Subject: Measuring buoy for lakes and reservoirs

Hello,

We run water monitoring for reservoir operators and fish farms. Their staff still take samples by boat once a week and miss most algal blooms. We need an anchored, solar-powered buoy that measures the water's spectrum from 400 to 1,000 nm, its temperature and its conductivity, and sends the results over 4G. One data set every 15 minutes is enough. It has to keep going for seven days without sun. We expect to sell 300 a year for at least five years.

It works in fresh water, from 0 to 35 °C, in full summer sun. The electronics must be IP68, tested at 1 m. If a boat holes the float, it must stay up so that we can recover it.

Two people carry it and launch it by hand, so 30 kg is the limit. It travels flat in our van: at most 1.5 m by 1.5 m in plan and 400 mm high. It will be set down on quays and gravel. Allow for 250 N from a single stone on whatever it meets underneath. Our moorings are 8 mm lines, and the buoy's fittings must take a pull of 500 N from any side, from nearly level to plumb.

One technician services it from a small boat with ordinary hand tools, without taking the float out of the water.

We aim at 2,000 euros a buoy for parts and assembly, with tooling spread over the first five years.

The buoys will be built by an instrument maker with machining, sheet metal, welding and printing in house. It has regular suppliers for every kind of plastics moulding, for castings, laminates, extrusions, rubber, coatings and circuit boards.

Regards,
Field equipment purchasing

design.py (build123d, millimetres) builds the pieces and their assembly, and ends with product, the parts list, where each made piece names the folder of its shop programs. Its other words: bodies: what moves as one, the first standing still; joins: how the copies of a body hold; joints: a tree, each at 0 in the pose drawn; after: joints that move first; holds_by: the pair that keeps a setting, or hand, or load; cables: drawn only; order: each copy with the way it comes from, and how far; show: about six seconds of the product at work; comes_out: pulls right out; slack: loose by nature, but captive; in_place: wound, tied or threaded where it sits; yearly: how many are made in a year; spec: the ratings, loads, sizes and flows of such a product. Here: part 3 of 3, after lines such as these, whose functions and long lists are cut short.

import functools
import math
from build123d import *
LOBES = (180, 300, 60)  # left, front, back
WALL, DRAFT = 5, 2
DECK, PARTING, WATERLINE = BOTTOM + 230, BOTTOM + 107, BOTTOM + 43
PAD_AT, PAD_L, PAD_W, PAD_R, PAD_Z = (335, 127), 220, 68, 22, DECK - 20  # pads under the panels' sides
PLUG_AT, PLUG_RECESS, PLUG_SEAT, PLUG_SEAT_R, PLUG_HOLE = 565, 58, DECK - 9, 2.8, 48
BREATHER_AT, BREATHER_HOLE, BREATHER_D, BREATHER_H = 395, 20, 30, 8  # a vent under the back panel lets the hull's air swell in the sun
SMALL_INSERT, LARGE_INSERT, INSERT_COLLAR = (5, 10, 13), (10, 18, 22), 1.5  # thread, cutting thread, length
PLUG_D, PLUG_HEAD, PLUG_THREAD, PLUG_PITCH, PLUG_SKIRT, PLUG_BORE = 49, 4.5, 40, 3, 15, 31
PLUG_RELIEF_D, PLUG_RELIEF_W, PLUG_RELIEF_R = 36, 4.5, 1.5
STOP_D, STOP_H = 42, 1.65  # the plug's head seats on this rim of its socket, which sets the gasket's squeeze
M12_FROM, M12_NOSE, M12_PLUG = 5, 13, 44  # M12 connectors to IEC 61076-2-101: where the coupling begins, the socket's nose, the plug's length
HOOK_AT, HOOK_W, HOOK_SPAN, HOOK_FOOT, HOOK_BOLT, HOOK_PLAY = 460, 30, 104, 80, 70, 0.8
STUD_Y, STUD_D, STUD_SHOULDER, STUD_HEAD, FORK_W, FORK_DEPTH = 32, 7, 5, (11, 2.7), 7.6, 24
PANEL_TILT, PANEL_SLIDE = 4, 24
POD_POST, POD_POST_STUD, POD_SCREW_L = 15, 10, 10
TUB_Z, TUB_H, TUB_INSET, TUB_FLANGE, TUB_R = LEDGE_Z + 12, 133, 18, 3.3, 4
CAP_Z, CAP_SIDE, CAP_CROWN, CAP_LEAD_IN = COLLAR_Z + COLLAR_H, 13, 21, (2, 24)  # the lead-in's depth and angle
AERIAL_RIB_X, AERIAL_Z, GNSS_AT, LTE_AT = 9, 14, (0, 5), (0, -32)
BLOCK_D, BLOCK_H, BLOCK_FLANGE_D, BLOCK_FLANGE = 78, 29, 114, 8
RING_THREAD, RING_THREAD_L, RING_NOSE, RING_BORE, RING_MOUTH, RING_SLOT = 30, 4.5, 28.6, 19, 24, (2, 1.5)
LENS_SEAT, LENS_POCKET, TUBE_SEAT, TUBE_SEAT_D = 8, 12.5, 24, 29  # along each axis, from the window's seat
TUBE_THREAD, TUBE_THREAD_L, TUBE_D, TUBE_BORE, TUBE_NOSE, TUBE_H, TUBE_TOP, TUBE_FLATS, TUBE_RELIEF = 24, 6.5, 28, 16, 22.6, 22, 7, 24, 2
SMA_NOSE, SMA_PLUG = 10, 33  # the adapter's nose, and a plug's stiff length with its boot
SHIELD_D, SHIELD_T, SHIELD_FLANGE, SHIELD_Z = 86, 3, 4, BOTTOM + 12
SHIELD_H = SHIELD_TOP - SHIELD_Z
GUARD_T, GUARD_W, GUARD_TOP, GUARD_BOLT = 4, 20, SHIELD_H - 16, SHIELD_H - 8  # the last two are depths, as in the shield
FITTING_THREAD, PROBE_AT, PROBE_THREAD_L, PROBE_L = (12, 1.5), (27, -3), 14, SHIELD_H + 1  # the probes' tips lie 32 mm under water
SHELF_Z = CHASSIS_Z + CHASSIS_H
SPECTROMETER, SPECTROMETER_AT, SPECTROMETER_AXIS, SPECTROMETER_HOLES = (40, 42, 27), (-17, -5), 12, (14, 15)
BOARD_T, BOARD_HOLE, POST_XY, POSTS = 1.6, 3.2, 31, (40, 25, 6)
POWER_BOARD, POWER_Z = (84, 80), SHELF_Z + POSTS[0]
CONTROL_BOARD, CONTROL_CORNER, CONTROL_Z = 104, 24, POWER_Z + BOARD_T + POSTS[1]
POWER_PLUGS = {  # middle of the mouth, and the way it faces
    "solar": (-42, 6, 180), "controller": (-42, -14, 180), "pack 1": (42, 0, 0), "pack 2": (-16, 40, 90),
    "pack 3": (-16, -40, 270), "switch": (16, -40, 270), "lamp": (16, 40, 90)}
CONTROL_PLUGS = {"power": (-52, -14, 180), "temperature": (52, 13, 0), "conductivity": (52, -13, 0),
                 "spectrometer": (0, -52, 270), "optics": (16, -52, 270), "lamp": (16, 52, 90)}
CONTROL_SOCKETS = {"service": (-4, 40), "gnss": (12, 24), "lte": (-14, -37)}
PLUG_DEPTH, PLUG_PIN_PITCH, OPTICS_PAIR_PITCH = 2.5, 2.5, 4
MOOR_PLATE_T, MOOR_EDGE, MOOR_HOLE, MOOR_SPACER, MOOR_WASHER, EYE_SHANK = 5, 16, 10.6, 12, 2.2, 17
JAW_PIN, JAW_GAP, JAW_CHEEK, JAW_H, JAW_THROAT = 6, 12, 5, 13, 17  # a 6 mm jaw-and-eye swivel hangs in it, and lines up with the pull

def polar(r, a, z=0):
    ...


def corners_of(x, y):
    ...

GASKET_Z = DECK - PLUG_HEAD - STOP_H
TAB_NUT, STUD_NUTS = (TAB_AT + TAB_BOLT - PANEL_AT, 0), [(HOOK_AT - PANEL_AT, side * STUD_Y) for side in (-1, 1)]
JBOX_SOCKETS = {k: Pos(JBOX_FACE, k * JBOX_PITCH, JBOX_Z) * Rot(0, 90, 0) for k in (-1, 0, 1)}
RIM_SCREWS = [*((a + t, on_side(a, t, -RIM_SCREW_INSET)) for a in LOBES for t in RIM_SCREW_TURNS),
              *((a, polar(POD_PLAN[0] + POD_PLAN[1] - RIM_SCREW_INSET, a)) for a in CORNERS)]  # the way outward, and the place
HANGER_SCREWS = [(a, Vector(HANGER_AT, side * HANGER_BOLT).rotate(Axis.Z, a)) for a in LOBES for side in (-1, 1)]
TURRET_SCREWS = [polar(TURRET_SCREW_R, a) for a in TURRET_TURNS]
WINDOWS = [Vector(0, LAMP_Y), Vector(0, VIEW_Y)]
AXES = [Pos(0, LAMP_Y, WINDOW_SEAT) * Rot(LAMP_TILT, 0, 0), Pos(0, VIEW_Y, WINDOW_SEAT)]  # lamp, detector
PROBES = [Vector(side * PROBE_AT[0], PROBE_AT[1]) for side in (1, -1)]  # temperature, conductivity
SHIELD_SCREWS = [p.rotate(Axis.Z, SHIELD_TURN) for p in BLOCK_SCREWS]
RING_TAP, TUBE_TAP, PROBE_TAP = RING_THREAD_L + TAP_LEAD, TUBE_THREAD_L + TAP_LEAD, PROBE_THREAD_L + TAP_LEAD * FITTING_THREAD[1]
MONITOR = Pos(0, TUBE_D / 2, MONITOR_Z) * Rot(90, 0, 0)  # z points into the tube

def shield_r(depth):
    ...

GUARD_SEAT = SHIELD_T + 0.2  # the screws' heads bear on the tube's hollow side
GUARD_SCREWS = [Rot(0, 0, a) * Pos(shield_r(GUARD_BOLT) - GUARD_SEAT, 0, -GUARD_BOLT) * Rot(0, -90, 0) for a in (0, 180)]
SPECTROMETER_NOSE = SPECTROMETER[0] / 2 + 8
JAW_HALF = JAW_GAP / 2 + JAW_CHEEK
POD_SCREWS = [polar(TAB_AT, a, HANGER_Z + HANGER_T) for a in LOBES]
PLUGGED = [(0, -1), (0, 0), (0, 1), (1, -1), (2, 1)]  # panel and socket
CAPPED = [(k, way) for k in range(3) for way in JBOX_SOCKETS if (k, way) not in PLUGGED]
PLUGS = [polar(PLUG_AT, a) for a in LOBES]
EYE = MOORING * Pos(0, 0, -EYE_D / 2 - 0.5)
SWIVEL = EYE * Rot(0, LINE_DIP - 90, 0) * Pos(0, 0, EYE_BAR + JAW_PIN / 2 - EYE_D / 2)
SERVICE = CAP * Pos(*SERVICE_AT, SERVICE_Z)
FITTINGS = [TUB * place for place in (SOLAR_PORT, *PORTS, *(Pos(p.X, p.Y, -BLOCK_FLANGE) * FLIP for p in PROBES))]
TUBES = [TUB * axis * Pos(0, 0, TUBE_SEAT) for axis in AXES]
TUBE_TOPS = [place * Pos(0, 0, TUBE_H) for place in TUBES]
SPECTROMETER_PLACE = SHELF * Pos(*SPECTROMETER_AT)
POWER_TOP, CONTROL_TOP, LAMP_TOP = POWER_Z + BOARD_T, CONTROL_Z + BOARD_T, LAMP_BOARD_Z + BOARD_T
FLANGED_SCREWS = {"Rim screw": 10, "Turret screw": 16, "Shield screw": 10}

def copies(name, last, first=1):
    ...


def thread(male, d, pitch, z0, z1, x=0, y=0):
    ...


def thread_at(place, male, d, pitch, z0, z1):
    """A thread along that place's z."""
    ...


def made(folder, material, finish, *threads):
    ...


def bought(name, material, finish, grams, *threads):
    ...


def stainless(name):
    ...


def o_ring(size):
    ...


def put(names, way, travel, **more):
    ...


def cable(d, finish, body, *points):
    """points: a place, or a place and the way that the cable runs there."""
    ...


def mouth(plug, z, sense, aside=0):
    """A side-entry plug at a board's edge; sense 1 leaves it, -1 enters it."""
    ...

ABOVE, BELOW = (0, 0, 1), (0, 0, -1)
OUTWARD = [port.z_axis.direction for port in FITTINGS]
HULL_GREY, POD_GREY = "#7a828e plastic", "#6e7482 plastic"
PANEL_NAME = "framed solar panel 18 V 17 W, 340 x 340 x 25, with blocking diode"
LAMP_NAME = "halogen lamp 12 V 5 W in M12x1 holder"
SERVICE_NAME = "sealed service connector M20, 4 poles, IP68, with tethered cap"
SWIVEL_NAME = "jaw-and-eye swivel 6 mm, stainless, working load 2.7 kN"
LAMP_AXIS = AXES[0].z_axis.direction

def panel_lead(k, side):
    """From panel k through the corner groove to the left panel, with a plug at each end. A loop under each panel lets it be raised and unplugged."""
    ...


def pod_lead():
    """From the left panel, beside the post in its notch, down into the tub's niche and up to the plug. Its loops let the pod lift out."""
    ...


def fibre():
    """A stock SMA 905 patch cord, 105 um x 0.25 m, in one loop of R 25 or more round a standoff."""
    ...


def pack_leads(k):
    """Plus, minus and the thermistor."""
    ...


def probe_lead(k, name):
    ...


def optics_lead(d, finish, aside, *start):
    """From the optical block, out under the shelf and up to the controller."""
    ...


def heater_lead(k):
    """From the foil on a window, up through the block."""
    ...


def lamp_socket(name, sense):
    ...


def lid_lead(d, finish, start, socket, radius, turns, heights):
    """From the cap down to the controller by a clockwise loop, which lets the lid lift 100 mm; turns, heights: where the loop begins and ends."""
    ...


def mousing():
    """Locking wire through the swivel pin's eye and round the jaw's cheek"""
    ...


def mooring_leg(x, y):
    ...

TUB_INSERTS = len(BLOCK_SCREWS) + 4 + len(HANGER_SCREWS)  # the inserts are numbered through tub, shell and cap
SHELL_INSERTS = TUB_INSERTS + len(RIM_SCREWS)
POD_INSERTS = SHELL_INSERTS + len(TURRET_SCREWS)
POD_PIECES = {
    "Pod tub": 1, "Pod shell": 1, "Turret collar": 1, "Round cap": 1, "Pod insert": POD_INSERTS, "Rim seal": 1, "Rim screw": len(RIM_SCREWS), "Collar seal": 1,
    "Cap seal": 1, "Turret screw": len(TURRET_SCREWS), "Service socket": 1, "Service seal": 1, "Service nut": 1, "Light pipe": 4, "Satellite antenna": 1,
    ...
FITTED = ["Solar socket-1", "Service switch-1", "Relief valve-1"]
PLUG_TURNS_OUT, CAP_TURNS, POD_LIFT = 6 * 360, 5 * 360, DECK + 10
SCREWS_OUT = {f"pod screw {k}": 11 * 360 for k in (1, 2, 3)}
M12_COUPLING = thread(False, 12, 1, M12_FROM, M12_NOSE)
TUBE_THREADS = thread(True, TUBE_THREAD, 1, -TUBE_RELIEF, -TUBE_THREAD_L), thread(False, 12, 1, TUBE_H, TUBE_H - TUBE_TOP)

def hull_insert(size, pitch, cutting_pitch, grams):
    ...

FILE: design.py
def panel_steps(k):
    """Panel k + 1 is plugged in beside its pocket, then slid outward into its forks with its inner side raised, and laid down."""
    n, a = k + 1, LOBES[k]
    couplings = [f"{name}-{i}" for name, sockets in (("Panel plug", PLUGGED), ("Blanking cap", CAPPED)) for i, (panel, _) in enumerate(sockets, 1) if panel == k]
    return [{"group": f"panel {n}", "steps": [
                put([f"{name}-{n}" for name in ("Panel frame", "Panel bed", "Panel laminate", "Panel cells", "Junction box")], ABOVE, 10),
                put([f"Panel tab-{n}", *copies("Panel stud", 2 * n, 2 * n - 1)], BELOW, 30), put(f"Tab screw-{n}", BELOW, 30),
                {"put": couplings, "path": [list(polar(12, a)), [0, 0, -50]]}]},
            {"put": [f"@panel {n}"], "turn": {"at": list(polar(HOOK_AT, a, PAD_Z - STUD_SHOULDER)), "axis": list(polar(1, a + 90)), "angle": PANEL_TILT},
             "path": [list(polar(-PANEL_SLIDE, a)), [0, 0, 60]]}]


product = {
    "name": "Solar spectral water-monitoring buoy",
    "yearly": 300,
    "pieces": {
        "Hull": made("hull", "HDPE", HULL_GREY),
        "Plug gasket": made("plug_gasket", "rubber EPDM", "black rubber"),
        "Deck plug": made("deck_plug", "ASA", POD_GREY, thread(True, PLUG_THREAD, PLUG_PITCH, -PLUG_HEAD - PLUG_RELIEF_W, -PLUG_HEAD - PLUG_SKIRT)),
        "Panel hook": made("panel_hook", "stainless steel 304", "stainless steel"),
        "Panel tab": made("panel_tab", "stainless steel 304", "stainless steel"),
        "Mooring plate": made("mooring_plate", "stainless steel 316", "stainless steel"),
        "Pod hanger": made("pod_hanger", "stainless steel 316", "stainless steel"),
        "Pod tub": made("pod_tub", "ASA", POD_GREY),
        "Pod shell": made("pod_shell", "ASA", POD_GREY),
        "Round cap": made("round_cap", "ASA", POD_GREY),
        "Turret collar": made("turret_collar", "aluminium 6061-T6", "#62656c anodised aluminium"),
        "Optical block": made("optical_block", "aluminium 6061-T6", "black anodised aluminium",
                              *(thread(False, RING_THREAD, 1, -BLOCK_FLANGE, RING_TAP - BLOCK_FLANGE, p.X, p.Y) for p in WINDOWS),
                              *(thread_at(axis, False, TUBE_THREAD, 1, TUBE_SEAT, TUBE_SEAT - TUBE_TAP) for axis in AXES),
                              *(thread(False, *FITTING_THREAD, -BLOCK_FLANGE, PROBE_TAP - BLOCK_FLANGE, p.X, p.Y) for p in PROBES),
                              *(thread(False, 4, 0.7, -BLOCK_FLANGE, 0, p.X, p.Y) for p in SHIELD_SCREWS)),
        "Window ring": made("window_ring", "acetal (POM)", "black plastic", thread(True, RING_THREAD, 1, 0, RING_THREAD_L)),
        "Lens tube": made("lens_tube", "aluminium 6061-T6", "black anodised aluminium", *TUBE_THREADS),
        "Lamp tube": made("lamp_tube", "aluminium 6061-T6", "black anodised aluminium", *TUBE_THREADS),

        "Light shield": made("light_shield", "ASA", "black plastic"),
        "Probe guard": made("probe_guard", "stainless steel 316", "blackened steel",
                            *(thread_at(place, False, 4, 0.7, -GUARD_SEAT, -GUARD_SEAT - GUARD_T) for place in GUARD_SCREWS)),
        "Chassis": made("chassis", "aluminium 5052-H32", "aluminium"),
        "Battery cushion": made("battery_cushion", "foam", "dark grey foam"),
        "Desiccant cushion": made("desiccant_cushion", "foam", "dark grey foam"),
        "Power board": made("power_board", "FR4", "green"),
        "Controller board": made("controller_board", "FR4", "green"),
        "Lamp driver": made("lamp_driver", "FR4", "green"),

        "Foam core": bought("two-part polyurethane resin, poured, foams closed-cell to 32 g/l", "rigid polyurethane", "#e6d9a8 plastic", 1610),
        "Bracket insert": hull_insert(SMALL_INSERT, 0.8, 2, 6), "Mooring insert": hull_insert(LARGE_INSERT, 1.5, 3, 29),
        "Vent boss": bought("spin-weld boss M12x1.5", "HDPE", HULL_GREY, 5, thread(False, *FITTING_THREAD, BREATHER_H, -WALL)),
        "Reflective strip": bought("self-adhesive reflective strip 140 x 14", "PET", "#f2b21c plastic", 1),
        "Plug socket": bought("spin-weld socket M40x3", "HDPE", HULL_GREY, 13, thread(False, PLUG_THREAD, PLUG_PITCH, GASKET_Z + STOP_H - PLUG_SEAT, -12)),
        "Panel frame": bought(PANEL_NAME, "aluminium 6063-T6", "#d5d9de anodised aluminium", 340, thread(False, 4, 0.7, 0, 8, *TAB_NUT),
                              *(thread(False, 5, 0.8, 0, 8, *p) for p in STUD_NUTS)),
        "Panel laminate": bought(PANEL_NAME, "glass", "#f2f4f7 plastic", 960),
        "Panel bed": bought(PANEL_NAME, "silicone", "white rubber", 20),
        "Panel cells": bought(PANEL_NAME, "silicon", "#232c45 plastic", 60),
        "Junction box": bought(PANEL_NAME, "PC", "black plastic", 70, *(thread_at(place, True, 12, 1, M12_FROM, M12_NOSE) for place in JBOX_SOCKETS.values())),
        "Mooring eye": bought("eye bolt DIN 580 M10", "stainless steel 316", "stainless steel", 100, thread(True, 10, 1.5, 0, EYE_SHANK)),
        "Swivel jaw": bought(SWIVEL_NAME, "stainless steel 316", "stainless steel", 39,
                             {"male": False, "d": JAW_PIN, "pitch": 1, "from": [0, -JAW_GAP / 2, 0], "to": [0, -JAW_HALF, 0]}),
        "Swivel eye": bought(SWIVEL_NAME, "stainless steel 316", "stainless steel", 30),
        "Swivel pin": bought("screw pin M6 of the jaw-and-eye swivel", "stainless steel 316", "stainless steel", 8, thread(True, JAW_PIN, 1, -JAW_GAP / 2, -JAW_HALF)),
        "Service socket": bought(SERVICE_NAME, "PA6-GF30", "black plastic", 14, thread(True, 20, 1.5, 0, -13), thread(True, 24, 1.5, 3, 10)),
        "Service cap": bought(SERVICE_NAME, "PA6-GF30", "black plastic", 7, thread(False, 24, 1.5, 3, 10)),
        "Service nut": bought("lock nut M20x1.5", "PA6-GF30", "black plastic", 2, thread(False, 20, 1.5, 0, 4)),
        "Light pipe": bought("light pipe 2.5 x 40", "acrylic", "#1c2026 plastic", 0.3),
        "Satellite antenna": bought("GNSS patch antenna 25 x 25, U.FL lead", "ceramic", "#d9c9a8 plastic", 11),
        "Cellular antenna": bought("self-adhesive 4G antenna 48 x 13, U.FL lead", "FR4", "black plastic", 2),
        "Window": bought("fused silica window 25 x 3", "glass", "clear", 3),
        "Lens": bought("plano-convex lens 20, f 25", "glass", "clear", 4),
        "Lamp holder": bought(LAMP_NAME, "brass C360", "brass", 13, thread(True, 12, 1, 0, -TUBE_TOP)),
        "Lamp bulb": bought(LAMP_NAME, "glass", "clear", 1),
        "Lamp monitor": bought("silicon photodiode SFH 229, 3 mm, with leads", "PC", "clear", 0.1),
        # On the glass itself (2.4 J/K, about 0.05 W/K to the block): two minutes before a spectrum lift each window some 9 K above the pod
        "Dew heater": bought("self-adhesive PTC foil heater, ring 17 x 13, 5 V 0.5 W, self-limiting at 40 C", "PET", "#c98a2e plastic", 0.05),
        "Fibre adapter": bought("SMA 905 bulkhead adapter M12x1", "stainless steel 303", "stainless steel", 11, thread(True, 12, 1, 0, -TUBE_TOP), thread(True, 6.35, 0.706, 4, SMA_NOSE)),
        "Fibre plug": bought("SMA 905 fibre plug with boot", "stainless steel 303", "stainless steel", 4, thread(False, 6.35, 0.706, 0, -5)),
        "Spectrometer": bought("miniature spectrometer 400-1000 nm, 5 V 0.8 W, UART, SMA 905", "aluminium 6061-T6", "#2c4f8a anodised aluminium", 70,
                               *(thread(False, 3, 0.5, 0, 6, x, y) for x, y in corners_of(*SPECTROMETER_HOLES)),
                               {"male": True, "d": 6.35, "pitch": 0.706, "from": [SPECTROMETER_NOSE, 0, SPECTROMETER_AXIS], "to": [SPECTROMETER_NOSE - 6, 0, SPECTROMETER_AXIS]}),
        "Solar socket": bought("M12 panel socket, 2 poles, 4 A, IP68", "stainless steel 316", "stainless steel", 18, thread(True, 12, 1.5, 0, -15), thread(True, 12, 1, M12_FROM, M12_NOSE)),
        **dict.fromkeys(("Solar plug", "Panel plug"), bought("M12 moulded plug, 2 poles, 4 A, IP68", "TPU", "black plastic", 12, M12_COUPLING)),
        "Blanking cap": bought("M12 sealing cap, IP68", "PA6", "black plastic", 1, M12_COUPLING),
        "Relief valve": bought("pressure relief valve M12x1.5, opens at 0.3 bar", "acetal (POM)", "black plastic", 4, thread(True, 12, 1.5, 0, -10)),
        "Service switch": bought("latching push switch 12 mm, 24 V 4 A, IP68", "stainless steel 316", "stainless steel", 14, thread(True, 12, 1.5, 0, -17)),
        "Vent": bought("membrane vent M12x1.5, IP68", "PA6", "black plastic", 3, thread(True, 12, 1.5, 0, -10)),
        "Temperature probe": bought("Pt1000 temperature probe, class AA, four wires, M12x1.5", "stainless steel 316", "stainless steel", 42, thread(True, 12, 1.5, 0, -PROBE_THREAD_L)),
        "Conductivity probe": bought("graphite conductivity probe K 1.0, M12x1.5", "PPSU", "black plastic", 37, thread(True, 12, 1.5, 0, -PROBE_THREAD_L)),
        "Battery pack": bought("LiFePO4 battery pack 12.8 V 6.5 Ah with protection circuit and thermistor", "PVC", "#2f6fc0 plastic", 640),
        "Desiccant": bought("desiccant cassette 50 g", "ABS", "white plastic", 58),
        **{name: bought(f"hex standoff M3x{length}, male-female", "brass C360", "brass", round(0.2 * length + 0.3, 1),
                        thread(True, 3, 0.5, 0, -6), thread(False, 3, 0.5, length, max(0.5, length - 8)))
           for name, length in zip(("Lower standoff", "Upper standoff", "Short standoff"), POSTS)},
        "Rim seal": bought("O-ring 225 x 3", "rubber EPDM", "black rubber", 6), "Collar seal": o_ring("124x3"),  # both 50 Shore A, as plastic bears them
        "Cap seal": o_ring("126x3"), "Block seal": o_ring("75x2"), "Service seal": o_ring("24x2"),
        "Window seal": o_ring("20x2"), "Lens cushion": o_ring("16x1.5"), "Fitting seal": o_ring("13x1.5"),
        # The screws up to M6 and the standoffs carry a nylon locking patch
        "Bracket screw": stainless("ISO7380 M5x10"), "Tab screw": stainless("ISO7380 M4x10"), "Chassis screw": stainless("ISO7380 M4x10"),
        "Hanger screw": stainless("ISO7380 M4x10"), "Guard screw": stainless("ISO7380 M4x8"),
        **{name: bought(f"flanged button head screw M4x{length}", "stainless steel 316", "stainless steel", round(0.08 * length + 0.8, 1), thread(True, 4, 0.7, 0, -length))
           for name, length in FLANGED_SCREWS.items()},
        "Board screw": stainless("ISO7380 M3x6"), "Spectrometer screw": stainless("ISO7380 M3x6"), "Block screw": stainless("ISO7380 M4x12"),
        "Pod post": bought(f"hex standoff M5x{POD_POST}, male-female", "stainless steel 316", "stainless steel", 7,
                           thread(True, 5, 0.8, 0, -POD_POST_STUD), thread(False, 5, 0.8, POD_POST, POD_POST - POD_POST_STUD - 2)),
        "Pod screw": bought(f"flanged button head screw M5x{POD_SCREW_L}", "stainless steel 316", "blackened steel", 3, thread(True, 5, 0.8, 0, -POD_SCREW_L)),
        "Panel stud": bought("shoulder screw DIN 923 M5, shoulder 7 x 5", "stainless steel 316", "stainless steel", 4, thread(True, 5, 0.8, 0, 7)),
        "Mooring spacer": bought("spacer 10.5 x 20 x 12", "stainless steel 316", "stainless steel", 22),
        "Mooring washer": bought("wedge-lock washer M10", "stainless steel 316", "stainless steel", 2),
        "Mooring bolt": stainless("ISO4017 M10x35"), "Mooring nut": stainless("ISO7040 M10"), "Lock nut": stainless("ISO4035 M12x1.5"),
        "Dowel": stainless("ISO2338 4x12"), "Clinch nut": {"bought": "CLINCH M3"},
        "Pod insert": {"bought": "INSERT M4x8"},
    },
    "bodies": {
        "hull": ["Hull-1"],
        "pod": [c for name, count in POD_PIECES.items() for c in copies(name, count)],
        "service cap": ["Service cap-1"],
        "swivel jaw": ["Swivel jaw-1", "Swivel pin-1"],
        "swivel": ["Swivel eye-1"],
        **{f"plug {k}": [f"Deck plug-{k}"] for k in (1, 2, 3)},
        **{f"pod screw {k}": [f"Pod screw-{k}"] for k in (1, 2, 3)},
    },
    "joins": [
        *([c, "Hull-1", "weld"] for c in [*copies("Plug socket", 3), "Vent boss-1"]),  # spin-welded
        *([c, "Hull-1", "glue"] for c in copies("Reflective strip", 6)),  # their own adhesive, on flame-treated plastic
        *([f"Junction box-{k}", f"Panel laminate-{k}", "glue"] for k in (1, 2, 3)),
        # The brass inserts are heat-set: their knurl, 0.3 larger than the hole, melts into it
        *([c, "Pod tub-1", "press"] for c in copies("Pod insert", TUB_INSERTS)),
        *([c, "Pod shell-1", "press"] for c in copies("Pod insert", SHELL_INSERTS, TUB_INSERTS + 1)),
        *([c, "Round cap-1", "press"] for c in copies("Pod insert", POD_INSERTS, SHELL_INSERTS + 1)),
        *([c, "Round cap-1", "glue"] for c in [*copies("Light pipe", 4), "Satellite antenna-1", "Cellular antenna-1"]),
        *([c, "Chassis-1", "press"] for c in copies("Clinch nut", 6)),
        *([f"Battery cushion-{k + 1}", f"Battery pack-{k % 3 + 1}", "glue"] for k in range(6)),
        *([c, "Pod shell-1", "glue"] for c in copies("Desiccant cushion", 2)),
        *([f"Dew heater-{k}", f"Window-{k}", "glue"] for k in (1, 2)),
        ["Dowel-1", "Optical block-1", "press"], ["Lamp monitor-1", "Lamp tube-1", "glue"],
    ],
    "joints": [
        # The jaw's pin slides round the eye's ring as the line steepens
        {"name": "swivel tilt", "type": "hinge", "on": "hull", "moves": "swivel jaw", "at": list(EYE.position), "axis": list(EYE.y_axis.direction),
         "slack": True, "holds_by": "load"},
        {"name": "swivel", "type": "hinge", "on": "swivel jaw", "moves": "swivel", "at": list(SWIVEL.position), "axis": list(SWIVEL.z_axis.direction)},
        {"name": "pod lift", "type": "slide", "on": "hull", "moves": "pod", "at": [0, 0, TUB_Z], "axis": ABOVE, "range": [0, POD_LIFT], "comes_out": True,
         "after": SCREWS_OUT, "holds_by": "hand"},
        *({"name": name, "type": "screw", "on": "hull", "moves": name, "at": list(p), "axis": ABOVE, "pitch": 0.8, "range": [0, turns], "comes_out": True}
          for (name, turns), p in zip(SCREWS_OUT.items(), POD_SCREWS)),
        *({"name": f"deck plug {k + 1}", "type": "screw", "on": "hull", "moves": f"plug {k + 1}", "at": [p.X, p.Y, DECK], "axis": ABOVE, "pitch": PLUG_PITCH,
           "range": [0, PLUG_TURNS_OUT], "comes_out": True} for k, p in enumerate(PLUGS)),
        {"name": "service cap", "type": "screw", "on": "pod", "moves": "service cap", "at": list(SERVICE.position), "axis": ABOVE, "pitch": 1.5,
         "range": [0, CAP_TURNS], "comes_out": True},
    ],
    # Rails and what hangs on them:
    #   PV     three panels in parallel, 18 V, 2.8 A at most: red leads, solar plug, power board J1, charger (14.4 V, 2 A; none below 0 C; shut down in the dark)
    #   VBAT   three packs in parallel, 12.8 V, 19.5 Ah, a 3 A fuse each: power board J2 to J4; a 2 A fuse and the service switch (J5) feed all loads
    #   11 V   regulator, which keeps the lamp's spectrum steady, 0.4 A, fused, off with the 5 V: power board J7, lamp driver (ten seconds at most), lamp lead
    #   5 V    converter with cut-off at 11.4 V, 2 A: power board J6, controller; the spectrometer (0.16 A) and the two dew heaters (0.2 A) are switched there
    #   3.8 V  modem, 0.7 A in bursts, and 3.3 V for processor, positioning, probes, lamp monitor and service port: made on the controller
    "cables": [
        panel_lead(1, -1), panel_lead(2, 1), pod_lead(),
        {"d": 2, "finish": "black rubber", "through": [
            ["service cap", list((SERVICE * Pos(0, 0, 16)).position), [0, 0.5, 1]], ["pod", list((SERVICE * Pos(-5, 16, 19)).position), [-0.3, 1, -0.3]],
            ["pod", list((SERVICE * Pos(-10, 22, 9)).position), [0, -0.1, -1]], ["pod", list((SERVICE * Pos(-8, 14.5, 1.8)).position), [0.4, -1, -0.2]]]},
        mooring_leg(140, -616), mooring_leg(242, -624), mousing(),
        cable(3.5, "red rubber", "pod", ((FITTINGS[0] * Pos(0, 0, -15)).position, -OUTWARD[0]), mouth(POWER_PLUGS["solar"], POWER_TOP, -1)),
        *pack_leads(0), *pack_leads(1), *pack_leads(2),
        cable(3, "red rubber", "pod", ((FITTINGS[1] * Pos(0, 0, -17)).position, -OUTWARD[1]), mouth(POWER_PLUGS["switch"], POWER_TOP, -1)),
        cable(3.5, "grey rubber", "pod", mouth(POWER_PLUGS["controller"], POWER_TOP, 1), ((-68, -14, CONTROL_Z - 11), ABOVE), mouth(CONTROL_PLUGS["power"], CONTROL_TOP, -1)),
        cable(3, "red rubber", "pod", mouth(POWER_PLUGS["lamp"], POWER_TOP, 1), lamp_socket("supply", -1)),
        cable(2.5, "grey rubber", "pod", mouth(CONTROL_PLUGS["lamp"], CONTROL_TOP, 1), ((12, 67, CONTROL_Z - 10), BELOW), lamp_socket("control", -1)),
        cable(2.5, "white rubber", "pod", lamp_socket("lamp", 1), ((-22, 59, LAMP_TOP + 17), (-1, -0.4, 0)), ((-32, 53, LAMP_TOP + 2), BELOW),
              ((-28, 36, SHELF_Z - 11), (0.1, -1, 0)), ((-22, -20, SHELF_Z - 9), (0.2, -1, 0)), ((-9, -35, SHELF_Z - 10), (1, -0.2, -0.3)),
              ((TUBE_TOPS[0] * Pos(0, 0, 6)).position, -LAMP_AXIS)),
        cable(3, "grey rubber", "pod", ((SPECTROMETER_PLACE * Pos(-SPECTROMETER[0] / 2 - 3, 0, SPECTROMETER_AXIS)).position, (-1, 0, 0)),
              ((-53, -20, SHELF_Z + 15), (0, -1, 0.3)), ((-32, -54, POWER_Z - 8), (1, -0.8, 0.5)), ((-5, -68, CONTROL_Z - 10), (0.4, -0.1, 1)),
              mouth(CONTROL_PLUGS["spectrometer"], CONTROL_TOP, -1)),
        optics_lead(2, "white rubber", -OPTICS_PAIR_PITCH, ((TUBES[0] * MONITOR).position, -(TUBES[0] * MONITOR).z_axis.direction), ((10, -1, SHELF_Z - 32), (1, 0, 0.4))),
        heater_lead(0), heater_lead(1),
        probe_lead(0, "temperature"), probe_lead(1, "conductivity"),
        lid_lead(3, "grey rubber", (SERVICE * Pos(0, 0, -13)).position, (*CONTROL_SOCKETS["service"], CONTROL_TOP + 6), 42, (72, -245), (CAP_Z - 8, CAP_Z - 9)),
        lid_lead(1.2, "black rubber", (*GNSS_AT, CAP_Z + AERIAL_Z - 5), (*CONTROL_SOCKETS["gnss"], CONTROL_TOP + 1.3), 20, (20, -630), (CAP_Z - 3, CAP_Z - 16)),
        lid_lead(1.2, "black rubber", (*LTE_AT, CAP_Z + AERIAL_Z - 1), (*CONTROL_SOCKETS["lte"], CONTROL_TOP + 1.3), 32, (-110, -455), (CAP_Z + 3, CAP_Z - 16)),
        fibre(),
    ],
    "order": [
        put("Hull-1", ABOVE, 10), put(copies("Bracket insert", 9), ABOVE, 60), put(copies("Mooring insert", 3), BELOW, 100),
        put([*copies("Plug socket", 3), "Vent boss-1"], ABOVE, 50), {"put": ["Foam core-1"], "in_place": "poured"}, put(copies("Reflective strip", 6), ABOVE, 20),
        put(copies("Plug gasket", 3), ABOVE, 20), put(copies("Deck plug", 3), ABOVE, 30), put("Fitting seal-6", ABOVE, 50), put("Vent-1", ABOVE, 60),
        {"group": "mooring", "steps": [
            put("Mooring plate-1", ABOVE, 10), put("Mooring eye-1", BELOW, 30), put("Mooring nut-1", ABOVE, 20)]},
        put(copies("Mooring spacer", 3), BELOW, 80), put("@mooring", BELOW, 80), put(copies("Mooring washer", 3), BELOW, 80),
        put(copies("Mooring bolt", 3), BELOW, 100), put(["Swivel jaw-1", "Swivel eye-1"], BELOW, 50),
        {"put": ["Swivel pin-1"], "path": [list(EYE.y_axis.direction * 25), [0, 0, -40]]},
        put(copies("Panel hook", 3), ABOVE, 50), put(copies("Bracket screw", 6), ABOVE, 60),
        *(step for k in (1, 2, 0) for step in panel_steps(k)), put(copies("Pod post", 3), ABOVE, 60),
        *({"group": f"window {k}", "steps": [put(f"Window-{k}", ABOVE, 10), put(f"Dew heater-{k}", ABOVE, 10)]} for k in (1, 2)),
        {"group": "optics", "steps": [
            put("Optical block-1", ABOVE, 10), put("Dowel-1", ABOVE, 40), put(copies("Window seal", 2), BELOW, 20), put("@window 1", BELOW, 20), put("@window 2", BELOW, 20),
            put(copies("Window ring", 2), BELOW, 20), put("Lens-1", LAMP_AXIS, 35), put("Lens cushion-1", LAMP_AXIS, 35), put("Lamp tube-1", LAMP_AXIS, 35),
            {"put": ["Lamp monitor-1"], "path": [list((TUBES[0] * MONITOR).z_axis.direction * -8), [0, 0, 40]]}, put(["Lamp holder-1", "Lamp bulb-1"], LAMP_AXIS, 30),
            put("Lens-2", ABOVE, 50), put("Lens cushion-2", ABOVE, 50), put("Lens tube-1", ABOVE, 50), put("Fibre adapter-1", ABOVE, 20),
            put("Fibre plug-1", ABOVE, 20), put("Block seal-1", ABOVE, 100),
            put(copies("Fitting seal", 5, 4), BELOW, 20), put(["Temperature probe-1", "Conductivity probe-1"], BELOW, 30)]},
        {"group": "shield", "steps": [
            put("Light shield-1", ABOVE, 10), put("Probe guard-1", BELOW, 40),
            *({"put": [f"Guard screw-{k}"], "path": [list(place.z_axis.direction * 12), [0, 0, 100]]} for k, place in enumerate(GUARD_SCREWS, 1))]},
        {"group": "chassis", "steps": [
            put("Chassis-1", ABOVE, 10), put(copies("Clinch nut", 6), BELOW, 70), put("Spectrometer-1", ABOVE, 20), put(copies("Spectrometer screw", 4), BELOW, 70),
            put(copies("Short standoff", 2), ABOVE, 20), put("Lamp driver-1", ABOVE, 20), put(copies("Board screw", 6, 5), ABOVE, 20)]},
        {"group": "cap", "steps": [
            put("Round cap-1", ABOVE, 10), put(copies("Pod insert", POD_INSERTS, SHELL_INSERTS + 1), BELOW, 20), put(copies("Light pipe", 4), BELOW, 40),
            put(["Satellite antenna-1", "Cellular antenna-1"], BELOW, 40), put("Service seal-1", ABOVE, 20), put(["Service socket-1", "Service cap-1"], ABOVE, 30),
            put("Service nut-1", BELOW, 40)]},
        {"group": "lid", "steps": [
            put("Pod shell-1", ABOVE, 10), put(copies("Pod insert", SHELL_INSERTS, TUB_INSERTS + 1), BELOW, 40), put(copies("Desiccant cushion", 2), BELOW, 50),
            put("Collar seal-1", ABOVE, 20), put("Turret collar-1", ABOVE, 20),
            put("Cap seal-1", ABOVE, 20), put("@cap", ABOVE, 50), put(copies("Turret screw", len(TURRET_SCREWS)), BELOW, 70)]},
        {"group": "pod", "steps": [
            put("Pod tub-1", ABOVE, 10), put(copies("Pod insert", 4), BELOW, 30), put(copies("Pod insert", 8, 5), ABOVE, 140),
            put(copies("Pod insert", TUB_INSERTS, 9), BELOW, 140), put(copies("Pod hanger", 3), BELOW, 140), put(copies("Hanger screw", len(HANGER_SCREWS)), BELOW, 140),
            *(step for k, name in reversed(list(enumerate(FITTED))) for step in (
                put(f"Fitting seal-{k + 1}", OUTWARD[k], 100), put(name, OUTWARD[k], 110),
                {"put": [f"Lock nut-{k + 1}"], "path": [list(OUTWARD[k] * -20), [0, 0, 140]]})),
            put("@optics", BELOW, 110), put(copies("Block screw", 4), BELOW, 180), put("@shield", BELOW, 180), put(copies("Shield screw", 4), BELOW, 180),
            put("@chassis", ABOVE, 140), put(copies("Chassis screw", 4), ABOVE, 140), {"put": ["Fibre plug-2"], "path": [[10, 0, 0], [0, 0, 60]]},
            put(copies("Lower standoff", 4), ABOVE, 80), put("Power board-1", ABOVE, 50),
            put(copies("Upper standoff", 4), ABOVE, 50), put("Controller board-1", ABOVE, 20), put(copies("Board screw", 4), ABOVE, 20),
            put(copies("Battery cushion", 3), ABOVE, 160), put(copies("Battery pack", 3), ABOVE, 160), put(copies("Battery cushion", 6, 4), ABOVE, 20),
            put(copies("Desiccant", 2), ABOVE, 160), put("Rim seal-1", ABOVE, 40), put("@lid", ABOVE, 60), put(copies("Rim screw", len(RIM_SCREWS)), BELOW, 160),
            put("Solar plug-1", OUTWARD[0], 90)]},
        put("@pod", ABOVE, POD_LIFT), put(copies("Pod screw", 3), ABOVE, 40),
    ],
    "show": [
        {"light": True, "move": {"swivel": 180, "swivel tilt": -10}, "seconds": 1},
        {"move": {"swivel": 0, "swivel tilt": 0}, "seconds": 0.8},
        {"move": SCREWS_OUT, "seconds": 0.6},
        {"move": {"pod lift": POD_LIFT, "service cap": CAP_TURNS, **{f"deck plug {k}": PLUG_TURNS_OUT for k in (1, 2, 3)}}, "seconds": 1.8},
        {"move": {"pod lift": 0, "service cap": 0, **{f"deck plug {k}": 0 for k in (1, 2, 3)}}, "seconds": 1.5},
        {"move": dict.fromkeys(SCREWS_OUT, 0), "seconds": 0.6},
    ],
    "spec": {"grams": 22000, "volts": 12.8, "watts": 1, "ip": 68, "run_hours": 168, "hot": dict.fromkeys(copies("Dew heater", 2), 40),
             "loads": [{"on": "Mooring plate-1", "newtons": 500, "way": [0, -0.7, -0.7]},
                       {"on": "Light shield-1", "newtons": 250, "way": [0, 0, 1], "at": [shield_r(SHIELD_H) - SHIELD_T / 2, 0, SHIELD_Z]},
                       {"on": "Probe guard-1", "newtons": 250, "way": [0, 0, 1], "at": [0, PROBE_AT[1], SHIELD_Z - 2 * GUARD_T]}]},  # the buoy set down on a stone
}
